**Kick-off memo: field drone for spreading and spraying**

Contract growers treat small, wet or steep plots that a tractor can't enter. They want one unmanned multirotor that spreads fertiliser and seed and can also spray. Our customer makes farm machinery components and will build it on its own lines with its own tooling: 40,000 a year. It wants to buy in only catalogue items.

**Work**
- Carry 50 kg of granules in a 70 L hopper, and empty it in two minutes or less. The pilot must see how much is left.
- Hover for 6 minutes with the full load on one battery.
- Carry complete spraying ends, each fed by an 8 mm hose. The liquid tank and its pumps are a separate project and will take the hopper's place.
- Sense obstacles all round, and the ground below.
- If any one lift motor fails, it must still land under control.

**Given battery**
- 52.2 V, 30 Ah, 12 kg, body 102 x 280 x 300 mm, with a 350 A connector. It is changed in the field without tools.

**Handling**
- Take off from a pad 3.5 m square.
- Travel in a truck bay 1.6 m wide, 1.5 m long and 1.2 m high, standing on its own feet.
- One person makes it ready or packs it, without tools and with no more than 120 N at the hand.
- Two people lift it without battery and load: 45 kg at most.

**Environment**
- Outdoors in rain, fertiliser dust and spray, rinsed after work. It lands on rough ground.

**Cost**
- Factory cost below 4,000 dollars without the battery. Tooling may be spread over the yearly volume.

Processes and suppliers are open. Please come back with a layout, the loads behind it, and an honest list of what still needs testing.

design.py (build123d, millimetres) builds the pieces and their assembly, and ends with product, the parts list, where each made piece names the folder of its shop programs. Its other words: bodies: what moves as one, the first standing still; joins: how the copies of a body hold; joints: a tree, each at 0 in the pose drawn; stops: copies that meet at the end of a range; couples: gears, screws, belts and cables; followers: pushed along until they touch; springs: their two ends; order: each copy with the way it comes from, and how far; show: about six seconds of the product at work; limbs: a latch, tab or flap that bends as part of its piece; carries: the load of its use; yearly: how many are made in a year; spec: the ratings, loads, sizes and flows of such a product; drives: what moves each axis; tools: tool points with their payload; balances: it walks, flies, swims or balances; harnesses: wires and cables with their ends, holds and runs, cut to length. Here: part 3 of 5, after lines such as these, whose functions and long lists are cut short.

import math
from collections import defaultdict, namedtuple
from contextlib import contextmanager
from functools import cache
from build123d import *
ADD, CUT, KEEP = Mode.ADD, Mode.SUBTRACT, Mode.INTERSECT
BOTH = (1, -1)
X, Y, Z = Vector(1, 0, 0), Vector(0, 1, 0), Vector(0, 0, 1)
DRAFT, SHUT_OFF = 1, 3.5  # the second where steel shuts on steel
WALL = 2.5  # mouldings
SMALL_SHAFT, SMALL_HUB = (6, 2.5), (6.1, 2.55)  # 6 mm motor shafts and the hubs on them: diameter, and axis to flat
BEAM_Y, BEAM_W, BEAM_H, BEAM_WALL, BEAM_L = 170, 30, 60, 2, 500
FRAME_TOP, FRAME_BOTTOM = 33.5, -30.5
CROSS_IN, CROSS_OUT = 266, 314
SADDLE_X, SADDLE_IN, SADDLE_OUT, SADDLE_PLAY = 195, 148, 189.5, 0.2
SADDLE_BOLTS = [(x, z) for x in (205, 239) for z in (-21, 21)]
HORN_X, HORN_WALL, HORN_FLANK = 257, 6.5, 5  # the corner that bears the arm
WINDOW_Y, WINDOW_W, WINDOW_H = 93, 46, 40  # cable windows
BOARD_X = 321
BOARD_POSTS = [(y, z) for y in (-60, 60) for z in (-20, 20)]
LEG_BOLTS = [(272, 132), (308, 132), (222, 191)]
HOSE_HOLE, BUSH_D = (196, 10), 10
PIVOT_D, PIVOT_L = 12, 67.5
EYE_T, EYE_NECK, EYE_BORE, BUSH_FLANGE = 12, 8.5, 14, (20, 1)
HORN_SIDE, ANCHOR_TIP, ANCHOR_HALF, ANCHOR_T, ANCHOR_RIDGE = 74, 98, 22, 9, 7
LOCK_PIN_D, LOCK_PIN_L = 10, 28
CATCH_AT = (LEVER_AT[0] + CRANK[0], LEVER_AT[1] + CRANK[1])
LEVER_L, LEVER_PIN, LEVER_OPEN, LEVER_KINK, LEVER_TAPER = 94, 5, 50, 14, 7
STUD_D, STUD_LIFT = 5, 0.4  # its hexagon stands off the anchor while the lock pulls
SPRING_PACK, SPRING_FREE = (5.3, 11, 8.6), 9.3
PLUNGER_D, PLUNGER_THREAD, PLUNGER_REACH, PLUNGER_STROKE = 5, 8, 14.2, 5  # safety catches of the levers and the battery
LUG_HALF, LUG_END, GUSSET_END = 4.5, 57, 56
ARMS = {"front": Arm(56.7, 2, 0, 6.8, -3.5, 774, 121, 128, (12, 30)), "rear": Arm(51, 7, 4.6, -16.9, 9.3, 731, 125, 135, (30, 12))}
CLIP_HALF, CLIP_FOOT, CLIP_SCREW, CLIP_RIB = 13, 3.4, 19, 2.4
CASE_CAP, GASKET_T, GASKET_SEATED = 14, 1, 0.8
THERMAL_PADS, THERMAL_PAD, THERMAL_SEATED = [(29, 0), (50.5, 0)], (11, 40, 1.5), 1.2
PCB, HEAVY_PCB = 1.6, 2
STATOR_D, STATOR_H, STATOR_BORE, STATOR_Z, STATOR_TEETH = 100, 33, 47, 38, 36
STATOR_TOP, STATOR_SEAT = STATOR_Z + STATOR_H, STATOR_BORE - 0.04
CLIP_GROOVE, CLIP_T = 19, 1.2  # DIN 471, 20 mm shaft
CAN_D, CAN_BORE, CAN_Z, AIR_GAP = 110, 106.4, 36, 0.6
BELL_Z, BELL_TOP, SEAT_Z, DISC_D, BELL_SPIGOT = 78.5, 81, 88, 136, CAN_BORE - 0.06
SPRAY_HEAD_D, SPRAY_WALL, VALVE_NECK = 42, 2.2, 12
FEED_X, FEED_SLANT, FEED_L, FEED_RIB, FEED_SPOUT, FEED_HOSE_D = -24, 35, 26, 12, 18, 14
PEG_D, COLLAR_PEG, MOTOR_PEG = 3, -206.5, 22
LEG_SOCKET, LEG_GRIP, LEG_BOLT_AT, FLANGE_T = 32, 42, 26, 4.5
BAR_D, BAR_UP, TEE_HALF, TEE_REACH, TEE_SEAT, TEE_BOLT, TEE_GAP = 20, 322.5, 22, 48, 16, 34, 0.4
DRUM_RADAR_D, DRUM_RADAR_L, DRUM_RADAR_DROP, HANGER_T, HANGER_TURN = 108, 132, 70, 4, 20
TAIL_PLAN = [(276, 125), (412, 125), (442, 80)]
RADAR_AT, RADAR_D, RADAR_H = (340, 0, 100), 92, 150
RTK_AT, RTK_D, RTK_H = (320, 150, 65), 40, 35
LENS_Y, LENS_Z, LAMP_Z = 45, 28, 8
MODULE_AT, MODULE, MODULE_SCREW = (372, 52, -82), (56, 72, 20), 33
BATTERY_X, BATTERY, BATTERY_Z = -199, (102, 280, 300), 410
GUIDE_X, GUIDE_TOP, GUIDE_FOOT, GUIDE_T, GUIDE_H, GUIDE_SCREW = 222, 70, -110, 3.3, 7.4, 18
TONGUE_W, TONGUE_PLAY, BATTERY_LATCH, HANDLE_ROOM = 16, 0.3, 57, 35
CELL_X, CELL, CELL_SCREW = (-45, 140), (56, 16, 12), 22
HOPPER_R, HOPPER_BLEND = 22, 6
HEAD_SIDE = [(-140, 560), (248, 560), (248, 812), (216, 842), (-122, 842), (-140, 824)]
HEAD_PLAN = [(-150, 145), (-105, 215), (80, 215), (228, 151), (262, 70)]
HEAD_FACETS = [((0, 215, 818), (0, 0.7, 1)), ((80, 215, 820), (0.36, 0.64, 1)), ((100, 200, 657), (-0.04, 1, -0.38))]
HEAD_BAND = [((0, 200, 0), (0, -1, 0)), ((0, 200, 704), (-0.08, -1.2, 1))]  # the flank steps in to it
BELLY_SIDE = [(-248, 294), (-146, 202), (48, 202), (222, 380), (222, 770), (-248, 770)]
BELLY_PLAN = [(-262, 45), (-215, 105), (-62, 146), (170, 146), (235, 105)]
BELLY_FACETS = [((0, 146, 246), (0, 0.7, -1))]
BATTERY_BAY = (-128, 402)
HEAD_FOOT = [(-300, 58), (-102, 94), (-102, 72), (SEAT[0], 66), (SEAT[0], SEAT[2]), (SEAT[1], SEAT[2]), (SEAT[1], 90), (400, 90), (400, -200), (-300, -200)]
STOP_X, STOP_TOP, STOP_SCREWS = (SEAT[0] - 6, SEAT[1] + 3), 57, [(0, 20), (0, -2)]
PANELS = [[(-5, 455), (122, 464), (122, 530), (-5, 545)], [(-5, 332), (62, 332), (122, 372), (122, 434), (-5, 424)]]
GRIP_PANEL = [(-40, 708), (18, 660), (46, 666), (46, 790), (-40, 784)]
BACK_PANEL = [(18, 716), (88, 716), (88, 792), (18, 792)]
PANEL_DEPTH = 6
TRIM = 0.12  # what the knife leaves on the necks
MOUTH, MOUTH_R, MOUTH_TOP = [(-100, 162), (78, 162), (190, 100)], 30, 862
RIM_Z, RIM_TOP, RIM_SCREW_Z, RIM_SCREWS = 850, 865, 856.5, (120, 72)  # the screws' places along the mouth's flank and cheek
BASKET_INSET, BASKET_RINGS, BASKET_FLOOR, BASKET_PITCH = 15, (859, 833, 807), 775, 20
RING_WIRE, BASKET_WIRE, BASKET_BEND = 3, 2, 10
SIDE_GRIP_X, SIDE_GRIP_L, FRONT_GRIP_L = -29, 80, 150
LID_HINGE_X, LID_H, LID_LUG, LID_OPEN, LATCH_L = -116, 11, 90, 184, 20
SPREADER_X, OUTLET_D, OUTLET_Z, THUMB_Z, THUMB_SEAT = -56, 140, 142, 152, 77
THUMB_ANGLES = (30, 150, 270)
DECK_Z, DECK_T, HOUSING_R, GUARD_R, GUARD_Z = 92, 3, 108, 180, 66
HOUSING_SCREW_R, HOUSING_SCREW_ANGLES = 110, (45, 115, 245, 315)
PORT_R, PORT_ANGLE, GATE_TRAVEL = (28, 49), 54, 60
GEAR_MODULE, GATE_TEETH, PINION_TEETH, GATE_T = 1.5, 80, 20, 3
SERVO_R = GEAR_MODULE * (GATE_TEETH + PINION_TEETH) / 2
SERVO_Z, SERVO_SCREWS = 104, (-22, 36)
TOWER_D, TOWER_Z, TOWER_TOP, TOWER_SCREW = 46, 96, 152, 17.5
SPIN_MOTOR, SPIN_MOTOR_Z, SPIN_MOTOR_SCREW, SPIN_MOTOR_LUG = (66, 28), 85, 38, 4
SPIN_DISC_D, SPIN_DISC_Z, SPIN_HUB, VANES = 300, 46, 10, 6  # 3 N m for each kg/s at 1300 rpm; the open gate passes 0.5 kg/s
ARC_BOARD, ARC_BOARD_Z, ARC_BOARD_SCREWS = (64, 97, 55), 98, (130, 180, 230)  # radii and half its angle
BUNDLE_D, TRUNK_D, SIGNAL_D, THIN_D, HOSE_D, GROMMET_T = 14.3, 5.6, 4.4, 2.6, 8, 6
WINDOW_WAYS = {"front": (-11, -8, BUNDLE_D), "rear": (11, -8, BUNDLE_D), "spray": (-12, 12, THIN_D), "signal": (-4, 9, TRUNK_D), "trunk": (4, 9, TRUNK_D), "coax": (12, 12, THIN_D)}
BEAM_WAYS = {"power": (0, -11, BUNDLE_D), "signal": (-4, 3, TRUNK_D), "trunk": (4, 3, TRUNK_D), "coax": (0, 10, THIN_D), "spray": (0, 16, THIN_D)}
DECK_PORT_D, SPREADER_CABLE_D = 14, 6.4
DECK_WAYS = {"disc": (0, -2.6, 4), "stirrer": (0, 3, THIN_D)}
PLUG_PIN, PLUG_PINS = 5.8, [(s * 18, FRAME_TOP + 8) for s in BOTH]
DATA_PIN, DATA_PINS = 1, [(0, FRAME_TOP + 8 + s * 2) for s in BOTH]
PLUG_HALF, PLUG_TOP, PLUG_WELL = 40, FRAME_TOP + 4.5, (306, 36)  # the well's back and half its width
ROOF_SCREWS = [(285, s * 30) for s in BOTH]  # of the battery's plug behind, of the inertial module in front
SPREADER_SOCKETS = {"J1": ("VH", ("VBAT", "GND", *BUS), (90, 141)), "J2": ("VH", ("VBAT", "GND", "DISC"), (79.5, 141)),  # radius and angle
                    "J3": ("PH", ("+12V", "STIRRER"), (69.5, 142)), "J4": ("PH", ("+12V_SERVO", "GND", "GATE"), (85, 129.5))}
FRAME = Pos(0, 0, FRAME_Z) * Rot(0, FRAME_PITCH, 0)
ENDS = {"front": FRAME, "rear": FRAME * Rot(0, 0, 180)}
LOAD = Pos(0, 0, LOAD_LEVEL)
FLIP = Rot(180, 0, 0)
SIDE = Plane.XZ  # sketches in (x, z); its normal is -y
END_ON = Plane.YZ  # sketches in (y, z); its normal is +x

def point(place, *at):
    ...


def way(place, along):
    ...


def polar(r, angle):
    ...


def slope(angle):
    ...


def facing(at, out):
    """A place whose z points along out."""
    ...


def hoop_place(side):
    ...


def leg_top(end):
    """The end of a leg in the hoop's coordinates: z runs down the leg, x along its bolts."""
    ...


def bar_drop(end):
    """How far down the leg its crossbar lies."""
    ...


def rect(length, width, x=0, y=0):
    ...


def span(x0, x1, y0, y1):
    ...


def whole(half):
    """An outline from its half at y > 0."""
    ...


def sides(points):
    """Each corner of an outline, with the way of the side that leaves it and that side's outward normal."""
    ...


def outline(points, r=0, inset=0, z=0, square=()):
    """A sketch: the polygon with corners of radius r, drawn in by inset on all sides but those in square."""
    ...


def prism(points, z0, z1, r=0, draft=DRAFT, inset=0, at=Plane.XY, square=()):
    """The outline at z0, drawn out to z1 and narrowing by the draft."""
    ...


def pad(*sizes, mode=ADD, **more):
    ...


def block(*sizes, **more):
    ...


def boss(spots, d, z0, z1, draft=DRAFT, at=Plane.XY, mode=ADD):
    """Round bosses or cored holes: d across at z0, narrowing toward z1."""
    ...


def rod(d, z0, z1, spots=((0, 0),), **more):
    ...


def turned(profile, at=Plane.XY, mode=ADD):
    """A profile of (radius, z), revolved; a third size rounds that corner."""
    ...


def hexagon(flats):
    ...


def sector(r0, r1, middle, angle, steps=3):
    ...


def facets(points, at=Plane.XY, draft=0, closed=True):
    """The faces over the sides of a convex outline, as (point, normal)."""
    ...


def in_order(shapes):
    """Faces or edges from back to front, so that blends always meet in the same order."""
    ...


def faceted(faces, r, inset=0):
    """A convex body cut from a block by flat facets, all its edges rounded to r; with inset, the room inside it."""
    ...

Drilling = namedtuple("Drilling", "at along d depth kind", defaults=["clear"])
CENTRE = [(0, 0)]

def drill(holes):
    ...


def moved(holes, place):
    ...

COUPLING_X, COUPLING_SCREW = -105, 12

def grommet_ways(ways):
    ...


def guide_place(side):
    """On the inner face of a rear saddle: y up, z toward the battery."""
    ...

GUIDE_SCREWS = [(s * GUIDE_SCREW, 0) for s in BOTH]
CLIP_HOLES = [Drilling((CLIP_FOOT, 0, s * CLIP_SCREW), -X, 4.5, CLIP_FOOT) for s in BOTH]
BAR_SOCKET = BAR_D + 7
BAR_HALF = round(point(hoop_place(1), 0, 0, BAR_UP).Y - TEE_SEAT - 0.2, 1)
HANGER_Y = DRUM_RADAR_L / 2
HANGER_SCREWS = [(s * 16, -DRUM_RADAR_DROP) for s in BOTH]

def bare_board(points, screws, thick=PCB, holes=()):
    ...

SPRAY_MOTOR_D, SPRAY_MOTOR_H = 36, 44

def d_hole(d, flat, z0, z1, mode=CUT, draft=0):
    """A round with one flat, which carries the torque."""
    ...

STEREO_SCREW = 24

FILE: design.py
PLUG_GASKET = whole([(PLUG_WELL[0] - 1, PLUG_WELL[1] - 1), (TAIL_PLAN[0][0] - 1, PLUG_WELL[1] - 1), (TAIL_PLAN[0][0] - 1, PLUG_HALF - 0.5), (PLUG_WELL[0] + 4, PLUG_HALF - 0.5)])


def make_plug_gasket():
    with BuildPart() as part:
        block(PLUG_GASKET, 0, GASKET_T, r=1)
    return part.part


POWER_BOARD = span(-67, 67, -62, 56)
FLIGHT_BOARD = span(-67, 67, -48, 60)


def make_power_distribution_board():
    return bare_board(POWER_BOARD, BOARD_POSTS, HEAVY_PCB, [(PLUG_PIN + 0.2, PLUG_PINS), (DATA_PIN + 0.2, DATA_PINS)])


def make_flight_control_board():
    return bare_board(FLIGHT_BOARD, BOARD_POSTS)


# ---------------------------------------------------------------- hopper

def blend(part, r):
    """Rounds the creases that the last feature left on the hopper's half at y > 0."""
    normals = defaultdict(list)
    for face in part.faces():
        for edge in face.edges():
            if (middle := edge @ 0.5).Y > 0.1 and OUTLET_Z + 1 < middle.Z < MOUTH_TOP - 1:
                normals[edge].append(face.normal_at(middle))
    fillet(in_order(edge for edge, (one, *others) in normals.items() if others and one.get_angle(others[0]) > 3), r)


def half_body(faces, inset):
    return faceted([*faces, ((0, -60, 0), -Y)], HOPPER_R, inset).split(SIDE, Keep.BOTTOM)


def sunk_panel(panel, at, inset):
    tool = prism(panel, inset - 1, inset + PANEL_DEPTH, 12, 45, -1 - inset * slope(22.5))
    return at * tool.fillet(HOPPER_BLEND + inset, tool.faces().sort_by(Axis.Z)[-1].edges())


def hopper_head(inset):
    """Its cheeks run down to the beams, where its foot stands on the load cells between the stops."""
    around = [((s * 400, 0, 0), X * s) for s in BOTH] + [((0, 300, 0), Y), ((0, 0, 500), -Z)]
    with BuildPart() as part:
        add(half_body(facets(HEAD_SIDE, SIDE, -DRAFT) + facets(HEAD_PLAN, closed=False) + HEAD_FACETS, inset))
        add(faceted(HEAD_BAND + around, 2 * HOPPER_BLEND, -inset), mode=CUT)
        blend(part, 2 * HOPPER_BLEND - inset)
        block(HEAD_FOOT, 10, -300, r=HOPPER_BLEND + 2, inset=-inset, at=LOAD.inverse() * FRAME * SIDE.location, mode=CUT)
        blend(part, HOPPER_BLEND - inset)
    return part.part


@cache
def hopper_skin(inset=0, past=0):
    """A head over the frame and a belly that runs under the battery. past: how far the two necks run on."""
    (x0, y0), (x1, y1) = HEAD_PLAN[2:4]
    cheek = Plane(((x0 + x1) / 2, (y0 + y1) / 2, 0), x_dir=(x1 - x0, y1 - y0, 0), z_dir=(y1 - y0, x0 - x1, 0))
    flank = SIDE.offset(-BELLY_PLAN[2][1])
    back = Pos(HEAD_SIDE[0][0], 0, 0) * Rot(0, 0, -DRAFT) * END_ON.location
    mouth = prism(whole(MOUTH), 830, MOUTH_TOP + past, MOUTH_R, 0, inset)
    outlet = Solid.make_cylinder(OUTLET_D / 2 - inset, 90 + past, Plane((SPREADER_X, 0, OUTLET_Z - past)))
    with BuildPart() as part:
        add(half_body(facets(BELLY_SIDE, SIDE, -DRAFT) + facets(BELLY_PLAN, closed=False) + BELLY_FACETS, inset))
        pad(span(-400, BATTERY_BAY[0], BATTERY_BAY[1], 900), 100, -200, r=14, draft=-DRAFT, inset=2 - inset, at=SIDE, mode=CUT)
        blend(part, 2 * HOPPER_BLEND - inset)
        add([hopper_head(inset), outlet.split(SIDE, Keep.BOTTOM), mouth.split(SIDE, Keep.BOTTOM)])
        blend(part, HOPPER_BLEND + inset)
        add([sunk_panel(*panel, inset) for panel in ((PANELS[0], flank), (PANELS[1], flank), (GRIP_PANEL, cheek), (BACK_PANEL, back))], mode=CUT)
        blend(part, HOPPER_BLEND - inset)
        mirror(about=SIDE)
    return part.part


def rim_screw(k, side):
    """On the k-th side of the hopper's mouth, x pointing out of it."""
    corner, along, out = sides(whole(MOUTH))[k]
    x, y, _ = corner + along * RIM_SCREWS[k]
    return Plane((x, side * y, 0), x_dir=(out.X, side * out.Y, 0), z_dir=Z).location


RIM_SCREW_PLACES = [rim_screw(k, s) for k in range(len(RIM_SCREWS)) for s in BOTH]
HOPPER_HOLES = ([h for at in RIM_SCREW_PLACES for h in moved([Drilling((0, 0, RIM_SCREW_Z), -X, 4.5, 4)], at)]
                + [h for a in THUMB_ANGLES for h in moved([Drilling((OUTLET_D / 2, 0, THUMB_Z), -X, 5.2, 4)], Pos(SPREADER_X, 0, 0) * Rot(0, 0, a))])


def make_hopper():
    with BuildPart() as part:
        add(hopper_skin())
        add(hopper_skin(WALL, 1), mode=CUT)
        drill(HOPPER_HOLES)
    return part.part


RIM_OUT, RIM_IN, RIM_RIB = 3.2, WALL + 3, 32
RIM_HOLES = [h for at in RIM_SCREW_PLACES for h in moved([Drilling((RIM_OUT, 0, RIM_SCREW_Z), -X, 4.5, 11)], at)]
LATCH_X, LATCH_Z = MOUTH[2][0] + RIM_OUT, RIM_TOP - LATCH_L + 7
CATCH_OUT, CATCH_HALF, LIP_L, LIP_RISE, LATCH_OPEN = 2.1, 7, 26, 15, 10


@cache
def rim_moulding():
    """A channel over the hopper's mouth, with ribs for the basket inside and the lid's lugs behind."""
    mouth, back = whole(MOUTH), MOUTH[0][0] - 1
    lid = Pos(LID_HINGE_X, 0, RIM_TOP) * Rot(0, -LID_OPEN, 0)
    rest = [(p.X, p.Z) for p in (point(lid, 30, 0, LID_H), point(lid, 8, 0, LID_H))]
    lug = [(back, RIM_Z), (back - 0.3, RIM_TOP - 1), (LID_HINGE_X + 7, RIM_TOP - 1), (LID_HINGE_X + 3, RIM_TOP + 5), (LID_HINGE_X - 4, RIM_TOP + 5), rest[1], rest[0],
           (rest[0][0] - 1, RIM_Z), (rest[0][0] + 5, RIM_Z - 6), (LID_HINGE_X + 3, RIM_Z - 6)]
    with BuildPart() as lugs:
        for s in BOTH:
            for z in (RIM_TOP + 6, RIM_Z - 7):
                pad(span(-160, -90, s * (LID_LUG - 4.4), s * LID_LUG), RIM_Z, z, draft=0.6)
        block(lug, -100, 100, at=SIDE, mode=KEEP)
        pad(rect(4, 2 * LID_LUG - 4, LID_HINGE_X), RIM_Z, RIM_TOP - 3)  # the hinge's bar
    with BuildPart() as part:
        pad(mouth, RIM_Z, RIM_TOP, r=MOUTH_R, draft=0.6, inset=-RIM_OUT)
        pad(mouth, RIM_TOP, RIM_Z, r=MOUTH_R, draft=0.6, inset=RIM_IN, mode=CUT)
        add(prism(mouth, RIM_Z, MOUTH_TOP + TRIM, MOUTH_R, 0.6, -0.4) - prism(mouth, RIM_Z, MOUTH_TOP + TRIM, MOUTH_R, -0.6, WALL + 0.9), mode=CUT)
        add(lugs.part)
        for (corner, along, out), end in zip(sides(mouth)[1::2], mouth[2::2] + mouth[:1]):  # ribs on the cheeks and the back carry the basket's top ring
            for foot in (corner + along * RIM_RIB, Vector(end) - along * RIM_RIB):
                pad(span(RIM_IN - 0.5, BASKET_INSET + 1.1, -1.2, 1.2), RIM_Z, BASKET_RINGS[0] - RING_WIRE / 2, at=Plane(foot, x_dir=-out, z_dir=Z))
        block([(LATCH_X - 1, RIM_Z), (LATCH_X + CATCH_OUT, RIM_Z), (LATCH_X + CATCH_OUT - 0.1, LATCH_Z - 1.2), (LATCH_X - 1, LATCH_Z + 4)], -CATCH_HALF, CATCH_HALF, at=SIDE)  # the latch's catch
    return part.part


LID_PIN_HOLES = [Drilling((LID_HINGE_X, s * LID_LUG, RIM_TOP), -Y * s, 4, 5, "ream") for s in BOTH]


def make_hopper_rim():
    with BuildPart() as part:
        add(rim_moulding())
        drill(RIM_HOLES + LID_PIN_HOLES)
    return part.part


def basket_reach(start, along):
    """How far a wire of the basket's floor runs from start, to the leg that stands against the rings."""
    inset = BASKET_INSET + (RING_WIRE + BASKET_WIRE) / 2
    return min(((corner - Vector(start)).dot(out) - inset) / along.dot(out) for corner, _, out in sides(whole(MOUTH)) if along.dot(out) > 0.01)


def cross_wire(x):
    half = basket_reach((x, 0), Y)
    return [(0, s * half, z) for s, z in ((1, WIRE_TOP), (1, BASKET_FLOOR), (-1, BASKET_FLOOR), (-1, WIRE_TOP))]


def long_wire(y):
    """Lies under the cross wires."""
    back, front, z = -basket_reach((0, y), -X), basket_reach((0, y), X), BASKET_FLOOR - BASKET_WIRE
    return [(back, 0, WIRE_TOP), (back, 0, z), (front, 0, z), (front, 0, WIRE_TOP)]


def ring_form(inset):
    """Corners, wire and bend of a ring that follows the mouth; its ends are butt-welded at the back"""
    start, end = ((MOUTH[0][0] + inset, BASKET_PITCH / 2 + s * 0.1, 0) for s in BOTH)
    corners = [tuple(edge @ 1) for edge in outline(whole(MOUTH), inset=inset).outer_wire().order_edges()]
    return [start, *corners, end], RING_WIRE, MOUTH_R - inset


WIRE_TOP = BASKET_RINGS[0] + 1.2
CROSS_WIRES = [[(k + 0.5) * BASKET_PITCH for k in ks] for ks in (range(-4, 4), [4], [5], [6], [7])]  # the places of each kind
LONG_WIRES = [[k * BASKET_PITCH for k in ks] for ks in (sorted(range(-4, 5), key=abs), [5, -5], [6, -6])]
BASKET_WIRES = {**{f"Basket cross wire {k}": (cross_wire(xs[0]), [Pos(x, 0, 0) for x in xs]) for k, xs in zip("ABCDE", CROSS_WIRES)},
                **{f"Basket long wire {k}": (long_wire(ys[0]), [Pos(0, y, 0) for y in ys]) for k, ys in zip("ABC", LONG_WIRES)}}
RING_FORM, HOOP_FORM = ring_form(BASKET_INSET), ring_form(BASKET_INSET + RING_WIRE + BASKET_WIRE)  # outside the legs, and inside


def bent_wire(corners, d, r):
    with BuildPart() as part:
        with BuildLine() as path:
            FilletPolyline(*corners, radius=r)
        with BuildSketch(Plane(corners[0], z_dir=Vector(corners[1]) - Vector(corners[0]))):
            Circle(d / 2)
        sweep(path=path.line)
    return part.part


def make_basket_wire(name):
    return bent_wire(BASKET_WIRES[name][0], BASKET_WIRE, BASKET_BEND)


def make_basket_ring():
    return bent_wire(*RING_FORM)


def make_basket_hoop():
    return bent_wire(*HOOP_FORM)


def grip_section():
    """About the top ring's axis, outward and up: a skirt that centres it in the rim, two walls that snap over the ring, and a lip for the fingers."""
    r, foot, out = RING_WIRE / 2, -6.5, BASKET_INSET - RIM_IN - 0.6
    slot = -r - BASKET_WIRE - 0.05
    return [(out, foot), (out, 2), (out - 2, 4), (-8.5, 4), (-10.5, 2), (-10.5, -6), (-8.5, -6), (-8.5, r), (slot - 1.6, r), (slot - 1.6, -6), (slot, -6), (slot, r),
            (r + 0.05, r), (r + 0.05, -1.1), (r - 0.45, -1.1), (r - 0.45, -1.5), (r + 0.3, -6), (r + 1.2, -6), (r + 1.2, r), (out - 2, r), (out - 2, foot)]


def basket_grip(length):
    with BuildPart() as part:
        block(grip_section(), 0, length)
    return part.part


def make_side_basket_grip():
    return basket_grip(SIDE_GRIP_L)


def make_front_basket_grip():
    return basket_grip(FRONT_GRIP_L)


LID_PLAN = [(x - LID_HINGE_X, y) for x, y in whole(MOUTH)]
TAB_X = LATCH_X - LID_HINGE_X + 0.3
LID_HOLES = [Drilling((0, s * (LID_LUG + 4.2), 0), -Y * s, 4.2, 5) for s in BOTH]
TAB_WINDOW = span(-CATCH_HALF - 1, CATCH_HALF + 1, LATCH_Z - RIM_TOP - 2.3, LATCH_Z - RIM_TOP + 4)


@cache
def lid_moulding():
    """Drawn shut, about its hinge."""
    with BuildPart() as part:
        pad(LID_PLAN, 0, LID_H, r=MOUTH_R, draft=6, inset=-RIM_OUT)
        pad(span(TAB_X - 3, TAB_X + 2, -16, 16), 0, 4)
        pad(span(TAB_X, TAB_X + 2, -16, 16), 0, -LATCH_L, draft=0.6)
        block([(TAB_X + 1, -LATCH_L), (TAB_X + 2.5, -LATCH_L), (TAB_X + 2 + LIP_L, LIP_RISE - LATCH_L), (TAB_X + 1 + LIP_L, LIP_RISE + 2.2 - LATCH_L), (TAB_X + 1, 2 - LATCH_L)], -15, 15, at=SIDE)  # a finger lifts this lip
        pad(TAB_WINDOW, TAB_X - 0.5, TAB_X + 2.1, at=END_ON, mode=CUT)
        for s in BOTH:
            pad(span(-5, 15, s * (LID_LUG + 0.2), s * (LID_LUG + 4.2)), 0, 6)
            pad(span(-5, 6, s * (LID_LUG + 0.2), s * (LID_LUG + 4.2)), 0, -5)
        pad(LID_PLAN, 0, LID_H - 2, r=MOUTH_R, draft=6, inset=2.2 - RIM_OUT, mode=CUT)
        for y in (-75, 0, 75):  # stiffening beads
            pad(rect(190, 34, 150, y), LID_H - 2, LID_H - 6, r=14, draft=40, inset=-0.8)
            pad(rect(190, 34, 150, y), LID_H, LID_H - 4, r=14, draft=40, mode=CUT)
    return part.part


def make_hopper_lid():
    with BuildPart() as part:
        add(lid_moulding())
        drill(LID_HOLES)
    return part.part


# ---------------------------------------------------------------- spreader

GATE_Z = DECK_Z + 0.1
THROAT_R, WIPER_H, WIPER_PRESS = 54.5, 6, 0.2
HOUSING_SCREWS = [polar(HOUSING_SCREW_R, a) for a in HOUSING_SCREW_ANGLES]
HOUSING_HOLES = [h for a in THUMB_ANGLES for h in moved([Drilling((THUMB_SEAT, 0, THUMB_Z), -X, 6, 7.5)], Rot(0, 0, a))]
CABLE_PORT = polar(*SPREADER_SOCKETS["J1"][2])


@cache
def housing_moulding():
    """A collar round the hopper's outlet, a funnel down to the gate, and a skirt over the servo and the board."""
    collar, throat = OUTLET_D / 2 + 0.5, GATE_Z + GATE_T + 0.3
    with BuildPart() as part:
        turned([(HOUSING_R, DECK_Z), (HOUSING_R - 0.5, 116), (85, 145, 2), (collar + 3.6, 145, 1), (collar + 3.3, 160), (collar + 0.3, 160), (collar, OUTLET_Z - TRIM), (66, OUTLET_Z - TRIM), (54, 132), (52, throat),
                (THROAT_R, throat), (THROAT_R + 0.1, throat + WIPER_H), (56.5, 130.7, 2), (67, OUTLET_Z - WALL, 2), (collar + 2.5, OUTLET_Z - WALL), (collar + 3.5, 142.5, 1.5), (83.8, 142.5, 2), (HOUSING_R - 3, 115.1, 2), (HOUSING_R - WALL, DECK_Z)])
        with PolarLocations(0, len(THUMB_ANGLES), THUMB_ANGLES[0]):
            pad(span(collar + 2, THUMB_SEAT, -6, 6), 145, 159, draft=0.5)
        with PolarLocations(0, 8, 22.5):  # gussets
            add(Solid.make_loft([outline(span(inner, outer, -half, half), z=z).outer_wire() for inner, outer, half, z in ((106, 107, 1.2, 116), (84.5, 99, 0.8, 144))]))
        boss(HOUSING_SCREWS, 7, DECK_Z, DECK_Z + 12)
        boss(HOUSING_SCREWS, 2.3, DECK_Z, DECK_Z + 10, 0.5, mode=CUT)
        boss([CABLE_PORT], SPREADER_CABLE_D + 4.6, 128, 147, 0.6)
        boss([CABLE_PORT], SPREADER_CABLE_D + 0.3, 147, 127, 0.6, mode=CUT)
    return part.part


def make_spreader_housing():
    with BuildPart() as part:
        add(housing_moulding())
        drill(HOUSING_HOLES)
    return part.part

TOWER_SCREWS = [(0, s * TOWER_SCREW) for s in BOTH]
SPIN_MOTOR_SCREWS = [polar(SPIN_MOTOR_SCREW, 45 + 120 * k) for k in range(3)]
SERVO_POSTS = [(SERVO_R, y) for y in SERVO_SCREWS]
ARC_BOARD_POSTS = [polar(70, a) for a in ARC_BOARD_SCREWS]
LEAD_PORT = (80, 66)  # radius and angle


def make_spreader_guard():
    """The deck under the gate, with three outlets, and the ribbed hood over the disc."""
    under = DECK_Z - DECK_T
    with BuildPart() as part:
        turned([(0, DECK_Z), (HOUSING_R + 7, DECK_Z), (146, 85), (148, 82, 1.5), (GUARD_R - 2, 75), (GUARD_R, GUARD_Z + 2.5), (GUARD_R, GUARD_Z), (GUARD_R - WALL, GUARD_Z), (GUARD_R - 4, 72.8, 1.5), (146.5, 79.6), (144.5, 82.6, 1.5), (HOUSING_R + 7, under), (0, under)])
        with PolarLocations(0, 12, 15):
            add(Solid.make_loft([Wire.make_polygon([(x, -1.2, z - 1), (x, 1.2, z - 1), (x, 0.9, z + 6), (x, -0.9, z + 6)]) for x, z in ((HOUSING_R + 6.5, DECK_Z - 1), (GUARD_R - 3, 75))]))
        boss(CENTRE, TOWER_D, DECK_Z, TOWER_Z)
        boss(CENTRE, TOWER_D - 5, under, TOWER_Z - DECK_T, mode=CUT)
        boss(SERVO_POSTS, 7, DECK_Z, SERVO_Z)
        boss(ARC_BOARD_POSTS, 6.5, DECK_Z, ARC_BOARD_Z)
        boss(SPIN_MOTOR_SCREWS, 7, under, SPIN_MOTOR_Z)
        boss(SERVO_POSTS, 2.3, SERVO_Z, DECK_Z, 0.5, mode=CUT)
        boss(ARC_BOARD_POSTS, 2.3, ARC_BOARD_Z, under, 0.5, mode=CUT)
        boss(SPIN_MOTOR_SCREWS, 2.3, SPIN_MOTOR_Z, under + 1.6, 0.5, mode=CUT)
        with PolarLocations(0, 3, -15):
            pad(sector(*PORT_R, 0, PORT_ANGLE), under, DECK_Z, r=2, mode=CUT)
        boss(HOUSING_SCREWS, 3.4, under, DECK_Z, mode=CUT)
        boss(TOWER_SCREWS, 3.4, DECK_Z, TOWER_Z, mode=CUT)
        boss(CENTRE + [polar(*LEAD_PORT)], DECK_PORT_D, under, TOWER_Z, mode=CUT)
    return part.part


def make_deck_grommet():
    with BuildPart() as part:
        boss(CENTRE, DECK_PORT_D + 0.3, GROMMET_T / 2, -GROMMET_T / 2)
        grommet_ways(DECK_WAYS)
    return part.part


def make_gate_wiper():
    """Stretched over the funnel's throat; its lip rides on the gate and keeps fines from the gears and the board. z = 0 on the gate."""
    bore = THROAT_R - 0.15
    with BuildPart() as part:
        turned([(bore, WIPER_H), (bore, 2.2), (bore + 2.7, -WIPER_PRESS), (bore + 3.4, -WIPER_PRESS), (bore + 3.4, 0.2), (bore + 1.6, 2), (bore + 1.5, WIPER_H)])
    return part.part


def gear(teeth, backlash=0.25):
    """A sketch of involute teeth, 20 degrees, one of them on +x."""
    pitch = GEAR_MODULE * teeth / 2
    base, root, tip = pitch * math.cos(math.radians(20)), pitch - 1.25 * GEAR_MODULE, pitch + GEAR_MODULE

    def involute(r):
        angle = math.acos(min(base / r, 1))
        return math.degrees(math.tan(angle) - angle)

    def flank(r, k, side):
        half = 90 / teeth - math.degrees(backlash / 4 / pitch) + involute(pitch) - involute(r)
        return polar(r, 360 * k / teeth + side * half)

    edges, start = [], max(base, root)
    for k in range(teeth):
        for side in BOTH:
            edges.append(Edge.make_three_point_arc(*(flank(r, k, side) for r in (start, pitch, tip))))
            if start > root:
                edges.append(Edge.make_line(flank(root, k, side), flank(start, k, side)))
        edges += [Edge.make_line(flank(tip, k, -1), flank(tip, k, 1)), Edge.make_line(flank(root, k, 1), flank(root, k + 1, -1))]
    return Face(Wire.combine(edges)[0])


def make_spreader_gate():
    with BuildPart() as part:
        extrude(gear(GATE_TEETH), amount=GATE_T, dir=Z)
        rod(TOWER_D + 0.4, 0, GATE_T, mode=CUT)
        with PolarLocations(0, 3, -15 - GATE_TRAVEL):
            block(sector(*PORT_R, 0, PORT_ANGLE), 0, GATE_T, r=2, mode=CUT)
    return part.part


def make_gate_pinion():
    with BuildPart() as part:
        extrude(gear(PINION_TEETH), amount=GATE_T + 0.5, dir=Z)
        boss(CENTRE, 11, GATE_T + 0.5, 7)
        d_hole(*SMALL_HUB, 0, 7)
    return part.part


STIRRER_MOTOR_SCREWS = [(s * 8.5, 0) for s in BOTH]


def make_stirrer_tower():
    with BuildPart() as part:
        boss(CENTRE, TOWER_D + 1, TOWER_Z, TOWER_TOP)
        boss(CENTRE, TOWER_D + 1 - 2 * WALL, TOWER_Z, TOWER_TOP - WALL, mode=CUT)
        for x, y in TOWER_SCREWS:
            pad(rect(5.4, 7.6, x, y * 1.02), TOWER_Z, TOWER_TOP - 1, r=2, draft=-0.5)
        boss(TOWER_SCREWS, 2.3, TOWER_Z, TOWER_Z + 12, 0.5, mode=CUT)
        boss(CENTRE, 10.3, TOWER_TOP - WALL, TOWER_TOP, mode=CUT)
        boss(STIRRER_MOTOR_SCREWS, 3.4, TOWER_TOP - WALL, TOWER_TOP, mode=CUT)
    return part.part


STIRRER_Z, STIRRER_HUB, STIRRER_ARM = TOWER_TOP + 4, 14, 5.4


def make_stirrer():
    with BuildPart() as part:
        boss(CENTRE, 14, 0, STIRRER_HUB)
        turned([(6, 0), (12.6, 0), (12.8, -3.4), (15, -3.4), (15.1, 0), (15, 1.5), (6, 5)])  # a hood keeps the granules off the shaft's seal
        with PolarLocations(0, 3):
            for inner, outer, high in ((4, 58, 7), (50, 58, 34), (32, 40, -45)):  # arm and fingers
                pad(span(inner, outer, -STIRRER_ARM / 2, STIRRER_ARM / 2), 0, high)
        d_hole(SMALL_HUB[0] + 0.2, SMALL_HUB[1] + 0.1, 0, STIRRER_HUB, draft=0.6)
    return part.part


def make_spreader_disc():
    with BuildPart() as part:
        boss(CENTRE, SPIN_DISC_D, 0, 3)
        with PolarLocations(0, VANES):
            pad(span(40, SPIN_DISC_D / 2 - 2, -1.4, 1.4), 3, 19, r=1)
        deck = part.faces().filter_by(Plane.XY).sort_by(Axis.Z)[1]
        fillet([edge for root in deck.inner_wires() for edge in root.edges()], 1.2)
        boss(CENTRE, 18, 3, SPIN_HUB)
        with PolarLocations(0, VANES):
            pad(span(6, 42, -1.1, 1.1), 3, 8)
        d_hole(10.1, 3.55, 0, SPIN_HUB)
    return part.part


SPREADER_BOARD = ([polar(ARC_BOARD[1], 180 + ARC_BOARD[2] * k / 5) for k in range(-5, 6)]
                  + [polar(ARC_BOARD[0], 180 - ARC_BOARD[2] * k / 5) for k in range(-5, 6)])


def make_spreader_board():
    return bare_board(SPREADER_BOARD, ARC_BOARD_POSTS)


# ---------------------------------------------------------------- bought parts

CAP_HEADS = {3: (5.5, 3, 2.5), 4: (7, 4, 3), 5: (8.5, 5, 4)}  # ISO 4762: across, high, key
BUTTON_HEADS = {3: (5.7, 1.65, 2), 4: (7.6, 2.2, 2.5), 5: (9.5, 2.75, 3)}  # ISO 7380


def screw(d, length, heads):
    across, high, key = heads[d]
    crown = [(across / 2, 0.9 * high), (0.45 * across, high)] if heads is CAP_HEADS else [(across / 2, 0.15 * high), (0.45 * across, 0.4 * high), (0.6 * key, high)]
    with BuildPart() as part:
        turned([(0, -length), (0.38 * d, -length), (d / 2, 0.12 * d - length), (d / 2, 0), (across / 2, 0), *crown, (0, high)])
        block(hexagon(key), high, 0.45 * high, mode=CUT)
    return part.part


def tapping_screw(d, length):
    with BuildPart() as part:
        turned([(0, -length), (0.1 * d, -length), (d / 2, 0.8 * d - length), (d / 2, 0), (0.95 * d, 0), (0.95 * d, 0.48 * d), (0.62 * d, 0.83 * d), (0, 0.83 * d)])
        for sizes in ((d, 0.2 * d), (0.2 * d, d)):
            block(rect(*sizes), d, 0.4 * d, mode=CUT)
    return part.part


def nut(d, flats, high, collar=0):
    with BuildPart() as part:
        block(hexagon(flats), 0, high)
        rod(flats - 0.4, 0, high + collar)
        rod(d, 0, high + collar, mode=CUT)
    return part.part


def ring(bore, outside, high):
    with BuildPart() as part:
        turned(span(bore / 2, outside / 2, 0, high))
    return part.part


def grooved_pin(d, length, start, end):
    with BuildPart() as part:
        rod(d, 0, length)
        chamfer(part.edges().filter_by(GeomType.CIRCLE), 0.4)
        rod(d + 0.06, start, end)
    return part.part


def make_lever_pin():
    return grooved_pin(LEVER_PIN, LOCK_PIN_L, LOCK_PIN_L / 2 - LUG_HALF, LOCK_PIN_L / 2 + LUG_HALF)


def make_lid_pin():
    return grooved_pin(4, 10, 0.4, 5)


def make_thumb_screw():
    with BuildPart() as part:
        turned([(0, -12), (2.5, -12), (2.5, 0), (4.5, 0), (4.5, 5), (6.8, 5), (6.8, 11), (0, 11)])
    return part.part


def make_disc_screw():
    return screw(4, 10, {4: (12, 2.4, 2.5)})


def make_hub_screw():
    return screw(3, 8, {3: (7.5, 2.4, 2)})


def make_circlip():
    with BuildPart() as part:
        turned(span(CLIP_GROOVE / 2, 12.2, 0, CLIP_T))
        block(span(0, 20, -1, 1), 0, CLIP_T, mode=CUT)
    return part.part


STUD_NUT = -ANCHOR_T - SPRING_PACK[2]
STUD_THREADS = [(STUD_NUT - 7, STUD_NUT + 4), (12, CATCH_AT[0] + LOCK_PIN_D / 2)]


def make_lock_stud():
    """Turns freely in the anchor: its hexagon screws the lock pin in or out, 0.13 mm and 0.4 kN a flat."""
    with BuildPart() as part:
        rod(STUD_D, STUD_THREADS[0][0], STUD_THREADS[1][1], at=END_ON)
        block(hexagon(8), STUD_LIFT, 9, at=END_ON)
    return part.part


def make_hinge_bush():
    with BuildPart() as part:
        rod(EYE_BORE + 0.03, BUSH_FLANGE[1] - EYE_T, 0)
        chamfer(part.edges().sort_by(Axis.Z)[0], 0.4)
        rod(BUSH_FLANGE[0], 0, BUSH_FLANGE[1])
        rod(PIVOT_D, -EYE_T, BUSH_FLANGE[1], mode=CUT)
    return part.part


PLUNGER_HALF, PLUNGER_COLLAR = 8, (-6, -4)


def make_plunger_body():
    with BuildPart() as part:
        rod(PLUNGER_THREAD, -PLUNGER_HALF, PLUNGER_HALF)
        block(hexagon(10), 0, 4)
        rod(PLUNGER_D + 0.1, -PLUNGER_HALF, PLUNGER_HALF, mode=CUT)
        rod(PLUNGER_D + 1.5, PLUNGER_COLLAR[0], PLUNGER_COLLAR[1] + PLUNGER_STROKE, mode=CUT)
    return part.part


def make_plunger_pin():
    with BuildPart() as part:
        rod(PLUNGER_D, -PLUNGER_REACH, PLUNGER_HALF)
        chamfer(part.edges().sort_by(Axis.Z)[0], 0.8)
        rod(PLUNGER_D + 1.4, *PLUNGER_COLLAR)
        turned([(0, 0), (4, 0), (4, 3), (7.5, 5), (7.5, 8), (6.5, 9), (0, 9)], Pos(0, 0, PLUNGER_HALF))
    return part.part


def make_motor_stator():
    with BuildPart() as part:
        with BuildSketch(Plane.XY.offset(STATOR_Z)):
            Circle(STATOR_D / 2)
            Circle(STATOR_BORE / 2, mode=CUT)
            with PolarLocations(STATOR_D / 2, STATOR_TEETH):
                Rectangle(4, 2, mode=CUT)
            with PolarLocations(30, 9):
                Circle(3.5, mode=CUT)
        extrude(amount=STATOR_H)
        turned([(35, STATOR_Z - 3), (37, STATOR_Z - 5), (45, STATOR_Z - 5), (47, STATOR_Z - 3), (47, STATOR_TOP + 2), (45, STATOR_TOP + 4), (37, STATOR_TOP + 4), (35, STATOR_TOP + 2)])
    return part.part


def make_magnet_ring():
    with BuildPart() as part:
        turned(span(CAN_BORE / 2, CAN_D / 2, CAN_Z, BELL_Z))
        with PolarLocations(0, 42):
            block(span(STATOR_D / 2 + AIR_GAP, CAN_BORE / 2 + 0.5, -3.2, 3.2), STATOR_Z, STATOR_TOP)
    return part.part


def make_thermal_pad():
    with BuildPart() as part:
        block(rect(*THERMAL_PAD[:2]), 0, THERMAL_PAD[2])
    return part.part


def make_atomizer_motor():
    with BuildPart() as part:
        rod(SPRAY_MOTOR_D, 0, SPRAY_MOTOR_H)
        rod(13.9, -3, 0)
        rod(8.1, -3, 30, mode=CUT)
        drill([Drilling((0, s * SPRAY_MOTOR_D / 2, MOTOR_PEG), -Y * s, PEG_D, 4, "pilot") for s in BOTH])
    return part.part


def make_atomizer_motor_shaft():
    with BuildPart() as part:
        rod(8, -6, 30)
        d_hole(*SMALL_SHAFT, -13.7, -6, ADD)
        rod(3, -14, -4, mode=CUT)
    return part.part


VALVE_L = 58


def make_atomizer_valve():
    with BuildPart() as part:
        turned([(2, 10), (3, 10), (3, 4.6), (8, 4.6), (8, 2.6), (5, 2.6), (5, 0), (10, 0), (10, -14), (15, -18), (15, -40), (9, -44), (9, -52), (FEED_HOSE_D / 2, -53), (FEED_HOSE_D / 2, -VALVE_L), (2, -VALVE_L)])
        rod(20, 10, 22, [(0, -29)], at=END_ON)
        block(hexagon(VALVE_NECK - 0.1), 0, 2.6)  # keeps it from turning
        rod(4, -VALVE_L, 10, mode=CUT)
    return part.part


def make_feed_nozzle():
    with BuildPart() as part:
        rod(5.9, 0, FEED_L)
        rod(8, FEED_RIB - 0.85, FEED_RIB + 0.85)
        rod(FEED_HOSE_D + 1, FEED_SPOUT + 2, FEED_L)  # the hose's ferrule
        rod(3.5, 0, FEED_L, mode=CUT)
    return part.part


COUPLING_PORT = (26, 24, -13)


def make_hose_coupling():
    with BuildPart() as part:
        block(span(-18, 18, -8, 30), 0, -3, r=3)
        for d, half in ((21, 15), (11, COUPLING_PORT[0])):
            rod(d, -half, half, [(COUPLING_PORT[1], COUPLING_PORT[2])], at=END_ON)
        rod(5, -30, 30, [COUPLING_PORT[1:]], at=END_ON, mode=CUT)
        rod(4.5, 0, -3, [(s * COUPLING_SCREW, 0) for s in BOTH], mode=CUT)
    return part.part


def make_hose_bush():
    with BuildPart() as part:
        rod(BUSH_D + 0.1, -HORN_WALL - 1, 0)
        rod(BUSH_D + 2.4, 0, 2)
        rod(HOSE_D + 0.1, -HORN_WALL - 1, 2, mode=CUT)
    return part.part


def make_load_cell():
    with BuildPart() as part:
        block(rect(*CELL[:2]), 0, 3, r=2)
        block(rect(30, CELL[1]), 3, CELL[2])
        rod(5, -10, 10, [(-7, 7), (7, 7)], at=SIDE, mode=CUT)
        rod(4.5, 0, 3, [(s * CELL_SCREW, 0) for s in BOTH], mode=CUT)
    return part.part


BATTERY_PLACE = LOAD * Pos(BATTERY_X, 0, BATTERY_Z)
PLUG_X = -75
PLUG_BLADES = rect(12, 40, PLUG_X)


def make_battery():
    deep, wide, high = BATTERY
    with BuildPart() as part:
        block(rect(deep - 8, wide - 8), 3, high - 4, r=8)
        block(rect(deep, wide), high - 70, high - 14, r=10)
        for s in BOTH:
            for k in BOTH:  # corner bumpers
                block(rect(26, 34, k * (deep / 2 - 13), s * (wide / 2 - 17)), 0, 30, r=8)
                block(rect(26, 34, k * (deep / 2 - 13), s * (wide / 2 - 17)), high - 14, high + 4, r=10)
            for x in (-2, 10, 22):
                block(rect(5, 6, x, s * (wide / 2 - 4)), 30, high - 70)
            rail = BATTERY_PLACE.inverse() * guide_place(s)
            face, root, foot = GUIDE_T + TONGUE_PLAY, SADDLE_IN - wide / 2 + 5, 4 - rail.position.Z
            loft([rail * SIDE.location * outline(span(-half, half, out, root + 1), z=-y) for half, out, y in ((2, root, foot), (TONGUE_W / 2, face, foot + 35), (TONGUE_W / 2, face, GUIDE_TOP))], ruled=True)  # tongue
            block(span(-25, 25, GUIDE_TOP, GUIDE_TOP + 10), 0, root + 8, at=rail)  # lug
            block(span(-3.2, 3.2, BATTERY_LATCH - PLUNGER_D / 2 - 0.3, BATTERY_LATCH + 4), face, face + 5, at=rail, mode=CUT)  # the latch's pocket
        bar = high - 4 + HANDLE_ROOM
        block([(-84, high - 6), (-62, bar + 11), (62, bar + 11), (84, high - 6)], -12, 12, r=3, at=END_ON)  # handle
        block([(-68, high - 4), (-54, bar), (54, bar), (68, high - 4)], -13, 13, at=END_ON, mode=CUT)
        block(span(-86, -40, -25, 25), high - 20, high + 2, r=3)  # socket
        block(PLUG_BLADES, high - 20, high - 6, inset=-1, mode=CUT)
        pad(PLUG_BLADES, high - 20, high - 18, draft=45, inset=-3, mode=CUT)
        for x, y in ((x + math.copysign(0.6, x - PLUG_X), y / 2) for x, y in PLUG_BLADES):  # sprung contacts
            block(rect(1.1, 12, x, y), high - 16, high - 10)
        rod(14, high - 4, high - 2, [(28, 0)])  # power button
    return part.part


def make_battery_plug():
    """In the rear frame's coordinates; its two power pins and two bus pins are soldered into the power board."""
    upright = ENDS["rear"].inverse() * BATTERY_PLACE
    with BuildPart() as part:
        block(PLUG_BLADES, BATTERY[2] - 34, BATTERY[2] - 10, at=upright)
        pad(PLUG_BLADES, BATTERY[2] - 10, BATTERY[2] - 7, draft=35, at=upright)
        split(bisect_by=Plane.XY.offset(FRAME_TOP))
        block(span(276, BOARD_X, -PLUG_HALF, PLUG_HALF), FRAME_TOP, PLUG_TOP, r=3)
        block(span(BOARD_X - 3, BOARD_X, -31, 31), FRAME_TOP + 2, FRAME_TOP + 14)
        rod(PLUG_PIN, BOARD_X, BOARD_X + 4, PLUG_PINS, at=END_ON)
        rod(DATA_PIN, BOARD_X, BOARD_X + 4, DATA_PINS, at=END_ON)
        rod(4.5, FRAME_TOP, FRAME_TOP + 5, ROOF_SCREWS, mode=CUT)
    return part.part


def stud(d, length):
    """A hollow threaded stud under a bought unit, through which its lead leaves."""
    turned(span(3.5, d / 2, -length, 0))


def make_top_radar():
    with BuildPart() as part:
        boss(CENTRE, RADAR_D, 22, RADAR_H, 1.2)
        fillet(part.edges().filter_by(GeomType.CIRCLE).sort_by(Axis.Z)[-1], 7)
        rod(RADAR_D + 3, 0, 22)
        stud(16, 13)
    return part.part


def make_rear_radar():
    with BuildPart() as part:
        rod(DRUM_RADAR_D, -HANGER_Y, HANGER_Y)
        fillet(part.edges().filter_by(GeomType.CIRCLE), 5)
        rod(DRUM_RADAR_D + 3, HANGER_Y - 16, HANGER_Y - 8)
        rod(11, HANGER_Y, HANGER_Y + 16)
        for s in BOTH:
            rod(4, s * HANGER_Y, s * (HANGER_Y - 9), [(x, 0) for x, _ in HANGER_SCREWS], mode=CUT)
    return part.part


def make_rtk_antenna():
    with BuildPart() as part:
        boss(CENTRE, RTK_D, 0, RTK_H, 2)
        fillet(part.edges().filter_by(GeomType.CIRCLE).sort_by(Axis.Z)[-1], 3)
        stud(12, 10)
    return part.part


def make_spotlight():
    with BuildPart() as part:
        pad(rect(32, 60), 0, 9, r=7, draft=8)
        boss([(0, s * 14) for s in BOTH], 21, 9, 4, 35, mode=CUT)
        rod(4, 0, -3, [(0, 20)])
        stud(12, 10)
    return part.part


def make_stereo_camera():
    with BuildPart() as part:
        block(rect(108, 22), -WALL, -18, r=4)
        rod(16, -WALL, 3, [(s * LENS_Y, 0) for s in BOTH])
        boss([(s * LENS_Y, 0) for s in BOTH], 12, 3, 1, 45, mode=CUT)
        rod(3, -WALL, -11, [(s * STEREO_SCREW, 0) for s in BOTH], mode=CUT)
    return part.part


CAMERA_DROP = 30


def make_camera_yoke():
    with BuildPart() as part:
        block(rect(28, 54), 0, CAMERA_DROP, r=3)
        rod(28, -27, 27, [(0, CAMERA_DROP)], at=SIDE)
        block(rect(40, 38.2), 5, 60, mode=CUT)
        rod(8.1, -24, 24, [(0, CAMERA_DROP)], at=SIDE, mode=CUT)
        stud(12, 10)
    return part.part


def make_camera_head():
    with BuildPart() as part:
        rod(38, -19, 19, at=SIDE)
        fillet(part.edges().filter_by(GeomType.CIRCLE), 4)
        rod(8, -23.9, 23.9, at=SIDE)
        rod(18, 0, 22, at=END_ON)
        boss(CENTRE, 14, 22, 20, 45, END_ON, CUT)
    return part.part


def make_spreader_socket():
    with BuildPart() as part:
        block(hexagon(18), 0, 4)
        rod(14, 4, 14)
        stud(12, 10)
    return part.part


GLAND_X, GLAND_Z, VIDEO_GLAND = 16, MODULE[2] + 4, (16, 20)
INERTIAL_H = 20


def make_inertial_module():
    """In the front frame's coordinates"""
    x, y = ROOF_SCREWS[0]
    with BuildPart() as part:
        pad(rect(34, 44, x + 5), FRAME_TOP, FRAME_TOP + INERTIAL_H, r=4)
        block(rect(12, 2 * y + 10, x), FRAME_TOP, PLUG_TOP, r=4)
        rod(4.5, FRAME_TOP, PLUG_TOP, ROOF_SCREWS, mode=CUT)
    return part.part


def sealed_module(ribs, *glands):
    with BuildPart() as part:
        rod(6.4, 0, GLAND_Z, [*glands, *((x, 0) for x in (-GLAND_X, 0, GLAND_X))])
        pad(rect(*MODULE[:2]), 0, MODULE[2] - 3, r=5)
        block(rect(2 * MODULE_SCREW + 8, 10), 0, WALL, r=4)
        with GridLocations(0, 56 / ribs, 1, ribs):
            block(rect(MODULE[0] - 12, 28 / ribs), MODULE[2] - 3, MODULE[2])
        rod(3.3, 0, WALL, [(s * MODULE_SCREW, 0) for s in BOTH], mode=CUT)
    return part.part


def make_radio_module():
    return sealed_module(1, VIDEO_GLAND)


def make_spray_module():
    return sealed_module(8)


def make_gate_servo():
    with BuildPart() as part:
        block(span(-10, 10, -13, 27), -3, 23, r=2)
        block(span(-8, 8, SERVO_SCREWS[0] - 4, SERVO_SCREWS[1] + 4), 0, WALL, r=2)
        rod(3.3, 0, WALL, [(0, y) for y in SERVO_SCREWS], mode=CUT)
        rod(8.1, -3, 8, mode=CUT)
    return part.part


def make_gate_servo_shaft():
    with BuildPart() as part:
        rod(8, 7, SERVO_Z + 8 - GATE_Z)
        d_hole(*SMALL_SHAFT, 0.5, 7, ADD)
    return part.part


def make_stirrer_motor():
    with BuildPart() as part:
        rod(25, -44, 0)
        rod(10, 0, WALL)
        rod(8.1, -12, WALL, mode=CUT)
        rod(3, -7, 0, STIRRER_MOTOR_SCREWS, mode=CUT)
    return part.part


def make_stirrer_motor_shaft():
    with BuildPart() as part:
        rod(8, TOWER_TOP - WALL - 12 - STIRRER_Z, 0)
        d_hole(*SMALL_SHAFT, 0, STIRRER_HUB - 0.3, ADD)
        rod(3, STIRRER_HUB - 10, STIRRER_HUB, mode=CUT)
    return part.part


def make_disc_motor():
    across, high = SPIN_MOTOR
    with BuildPart() as part:
        turned([(0, 0), (PORT_R[0] - 1, 0), (across / 2, -7), (across / 2, -high), (0, -high)])
        with PolarLocations(0, 3, 45):
            block(span(20, SPIN_MOTOR_SCREW + 4, -4, 4), -SPIN_MOTOR_LUG, 0, r=3)
        rod(3.3, -SPIN_MOTOR_LUG, 0, SPIN_MOTOR_SCREWS, mode=CUT)
        rod(12.1, -high, -4, mode=CUT)
    return part.part


def make_disc_motor_shaft():
    with BuildPart() as part:
        rod(12, SPIN_HUB, SPIN_MOTOR_Z - 4 - SPIN_DISC_Z)
        d_hole(10, 3.5, 0.3, SPIN_HUB, ADD)
        rod(4, 0, 12, mode=CUT)
    return part.part


# ---------------------------------------------------------------- putting it together
# Each fit() places copies, gives them to a body and adds a step to the order of assembly.

PLACES, BODIES = defaultdict(list), defaultdict(list, frame=[])
ORDER, JOINS, JOINTS, STOPS, DRIVES, LIMBS, FOLLOWERS, SPRINGS = ([] for _ in range(8))
BENCHES, GROMMETS = [ORDER], {}


def put(piece, body, place):
    PLACES[piece].append(place)
    BODIES[body].append(copy := f"{piece}-{len(PLACES[piece])}")
    return copy


def copy_in(body, piece):
    return next(copy for copy in BODIES[body] if copy.startswith(piece))


def step(copies, comes, travel):
    BENCHES[-1].append({"put": list(copies), "from": list(comes), "travel": travel})


def fit(piece, body, place, comes=Z, travel=40):
    """One copy, which comes from the way given in its own coordinates."""
    step([copy := put(piece, body, place)], way(place, comes), travel)
    return copy


def fasten(piece, body, place, spots=CENTRE, z=0, travel=25):
    """Screws or nuts at the spots of one face."""
    step(copies := [put(piece, body, place * Pos(x, y, z)) for x, y in spots], way(place, Z), travel)
    return copies


@contextmanager
def group(name, comes, travel):
    """What is fitted inside is built aside, and then put on as one."""
    BENCHES.append([])
    yield
    steps = BENCHES.pop()
    BENCHES[-1].append({"group": name, "steps": steps})
    step(["@" + name], comes, travel)


def joint(name, on, place, moves=None, axis=Z, **more):
    JOINTS.append({"name": name, "type": "hinge", "on": on, "moves": moves or name, "at": list(place.position), "axis": list(way(place, axis)), **more})


def small_drive(name, on, case, case_at, shaft, shaft_at, comes, rating, **more):
    """A bought motor with its shaft; rating: N m lasting, N m at peak, degrees a second."""
    step(pair := [put(case, on, case_at), put(shaft, name, shaft_at)], way(case_at, comes), 70)
    joint(name, on, shaft_at, **more)
    DRIVES.append({"joint": name, "by": pair, **dict(zip(("rated", "peak", "speed"), rating))})
    return pair


def fit_plunger(name, on, place):
    """An index plunger, which its own spring keeps in. Returns its pin."""
    step(pair := [put("Plunger body", on, place), put("Plunger pin", name, place)], way(place, Z), 20)
    joint(name, on, place, type="slide", range=[0, PLUNGER_STROKE], holds_by=pair)
    STOPS.extend({"joint": name, "at": at, "between": pair} for at in (0, PLUNGER_STROKE))
    return pair[1]


def cross_bolt(place, z, across, bolt="Leg bolt"):
    for piece, s in ((bolt, 1), ("Lock nut", -1)):
        fit(piece, "frame", place * facing((s * across / 2, 0, z), X * s), travel=42 if s > 0 else 15)


def handed(ways, side):
    return {name: (side * across, up, d) for name, (across, up, d) in ways.items()}


def press_grommet(key, ways, into, place):
    kind = "front " + key[0] if key[0] in ("tube", "neck", "window") and key[1] == "front" else key[0]
    if key == ("window", "rear", -1):
        kind = "rear left window"
    copy = fit(kind.capitalize() + " grommet", next(body for body, copies in BODIES.items() if into in copies), place, Z, 60)
    JOINS.append([copy, into, "press"])
    GROMMETS[key] = copy, place, ways


def side_name(end, side):
    return f"{end} {'left' if (side > 0) == (end == 'front') else 'right'}"


def build_frame():
    """Returns the clip of each arm."""
    clips = {}
    fit("Rear frame", "frame", ENDS["rear"])
    for s in BOTH:
        with group(f"beam {s:+}", way(FRAME, -Z), 80):
            beam = fit("Side beam", "frame", FRAME * Pos(0, s * BEAM_Y, 0))
            for end, side in zip(ENDS, (s, -s)):
                press_grommet(("beam", end, side), handed(BEAM_WAYS, side), beam, ENDS[end] * Pos(BEAM_L / 2 - GROMMET_T / 2, side * BEAM_Y, 0) * END_ON.location)
    fit("Front frame", "frame", FRAME, Z, 80)
    for end, at in ENDS.items():
        for s in BOTH:
            press_grommet(("window", end, s), handed(WINDOW_WAYS, s), end.title() + " frame-1", at * Pos(CROSS_OUT + 2 - GROMMET_T / 2, s * WINDOW_Y, 0) * END_ON.location)
            fasten("Frame bolt", "frame", at * Rot(-90 * s, 0, 0), SADDLE_BOLTS, SADDLE_OUT - 0.3, 45)
    for s in BOTH:
        for x in CELL_X:
            fit("Load cell", "frame", at := FRAME * Pos(x, s * BEAM_Y, BEAM_H / 2))
            fasten("Beam screw", "frame", at, [(k * CELL_SCREW, 0) for k in BOTH], 3)
        for x in STOP_X:
            fit("Hopper stop", "frame", at := FRAME * Plane((x, s * (BEAM_Y + BEAM_W / 2), 0), x_dir=-X * s, z_dir=Y * s).location)
            fasten("Beam screw", "frame", at, STOP_SCREWS, 4)
        fit("Hose coupling", "frame", at := FRAME * Pos(COUPLING_X, s * BEAM_Y, -BEAM_H / 2) * Rot(0, 0, 90 - 90 * s), -Z)
        fasten("Beam screw", "frame", at * FLIP, [(k * COUPLING_SCREW, 0) for k in BOTH], 3)
        JOINS.append([fit("Hose bush", "frame", ENDS["rear"] * facing((HORN_X, -s * HOSE_HOLE[0], HOSE_HOLE[1]), -X), Z, 10), "Rear frame-1", "press"])
        fit("Battery guide", "frame", guide_place(s))
        fasten("Key screw, thread lock", "frame", guide_place(s), GUIDE_SCREWS, GUIDE_T)
        for end, piece in (("front", "Upper arm clip"), ("rear", "Lower arm clip")):
            at = ENDS[end] * Plane((-ARMS[end].clip_x, s * (BEAM_Y + BEAM_W / 2), 0), x_dir=Y * s, z_dir=X * s).location
            clips[end, s] = fit(piece, "frame", at, X)
            fasten("Beam screw", "frame", at * END_ON.location, [(0, h.at[2]) for h in CLIP_HOLES], CLIP_FOOT - 0.1)
    return clips


def bar_place(end):
    """The middle of a crossbar: y along it, z up the legs."""
    top = hoop_place(1) * leg_top(end)
    centre, up = point(top, 0, 0, bar_drop(end)), way(top, -Z)
    return Plane((centre.X, 0, centre.Z), x_dir=Y.cross(up), z_dir=(up.X, 0, up.Z)).location


REAR_RADAR = bar_place("rear") * Rot(0, -HANGER_TURN, 0) * Pos(0, 0, -DRUM_RADAR_DROP) * Rot(-90, 0, 0)


def build_landing_gear():
    def tee_place(end, s):
        return bar_place(end) * Rot(0, 0, 90 + 90 * s) * Pos(0, -BAR_HALF - TEE_SEAT - 0.2, 0)

    with group("landing gear", way(FRAME, -Z), 60):
        for s, hand in zip(BOTH, ("left", "right")):
            fit("Landing hoop", "frame", hoop_place(s))
            for end in ARMS:
                top = hoop_place(s) * leg_top(end)
                step([put(f"{end.title()} {hand} leg bracket", "frame", ENDS[end])], way(top, -Z), 60)
                cross_bolt(top, LEG_BOLT_AT, LEG_SOCKET - 0.1)
        fit("Crossbar", "frame", bar_place("front"), X)
        with group("rear crossbar", -X, 40):
            fit("Crossbar", "frame", bar_place("rear"))
            for s in BOTH:
                fit("Radar hanger", "frame", at := bar_place("rear") * Rot(0, -HANGER_TURN, 0) * Rot(0, 0, 90 + 90 * s) * SIDE.offset(HANGER_Y).location, Z, 130)
                cross_bolt(at, 9, BAR_SOCKET, "Bar bolt")
                if s > 0:
                    fit("Rear radar", "frame", REAR_RADAR, -Z)
                fasten("Cover screw", "frame", at, HANGER_SCREWS, HANGER_T)
        for at in (tee_place(end, s) for end in ARMS for s in BOTH):
            fit("Leg tee half", "frame", at, X)
            fit("Leg tee back", "frame", at, -X)
            cross_bolt(at, 0, LEG_SOCKET)
            cross_bolt(at * Pos(0, TEE_BOLT, 0), 0, BAR_SOCKET, "Bar bolt")
    for at in ENDS.values():
        fasten("Flange screw, thread lock", "frame", at * FLIP, whole(LEG_BOLTS), FLANGE_T - FRAME_BOTTOM, 16)
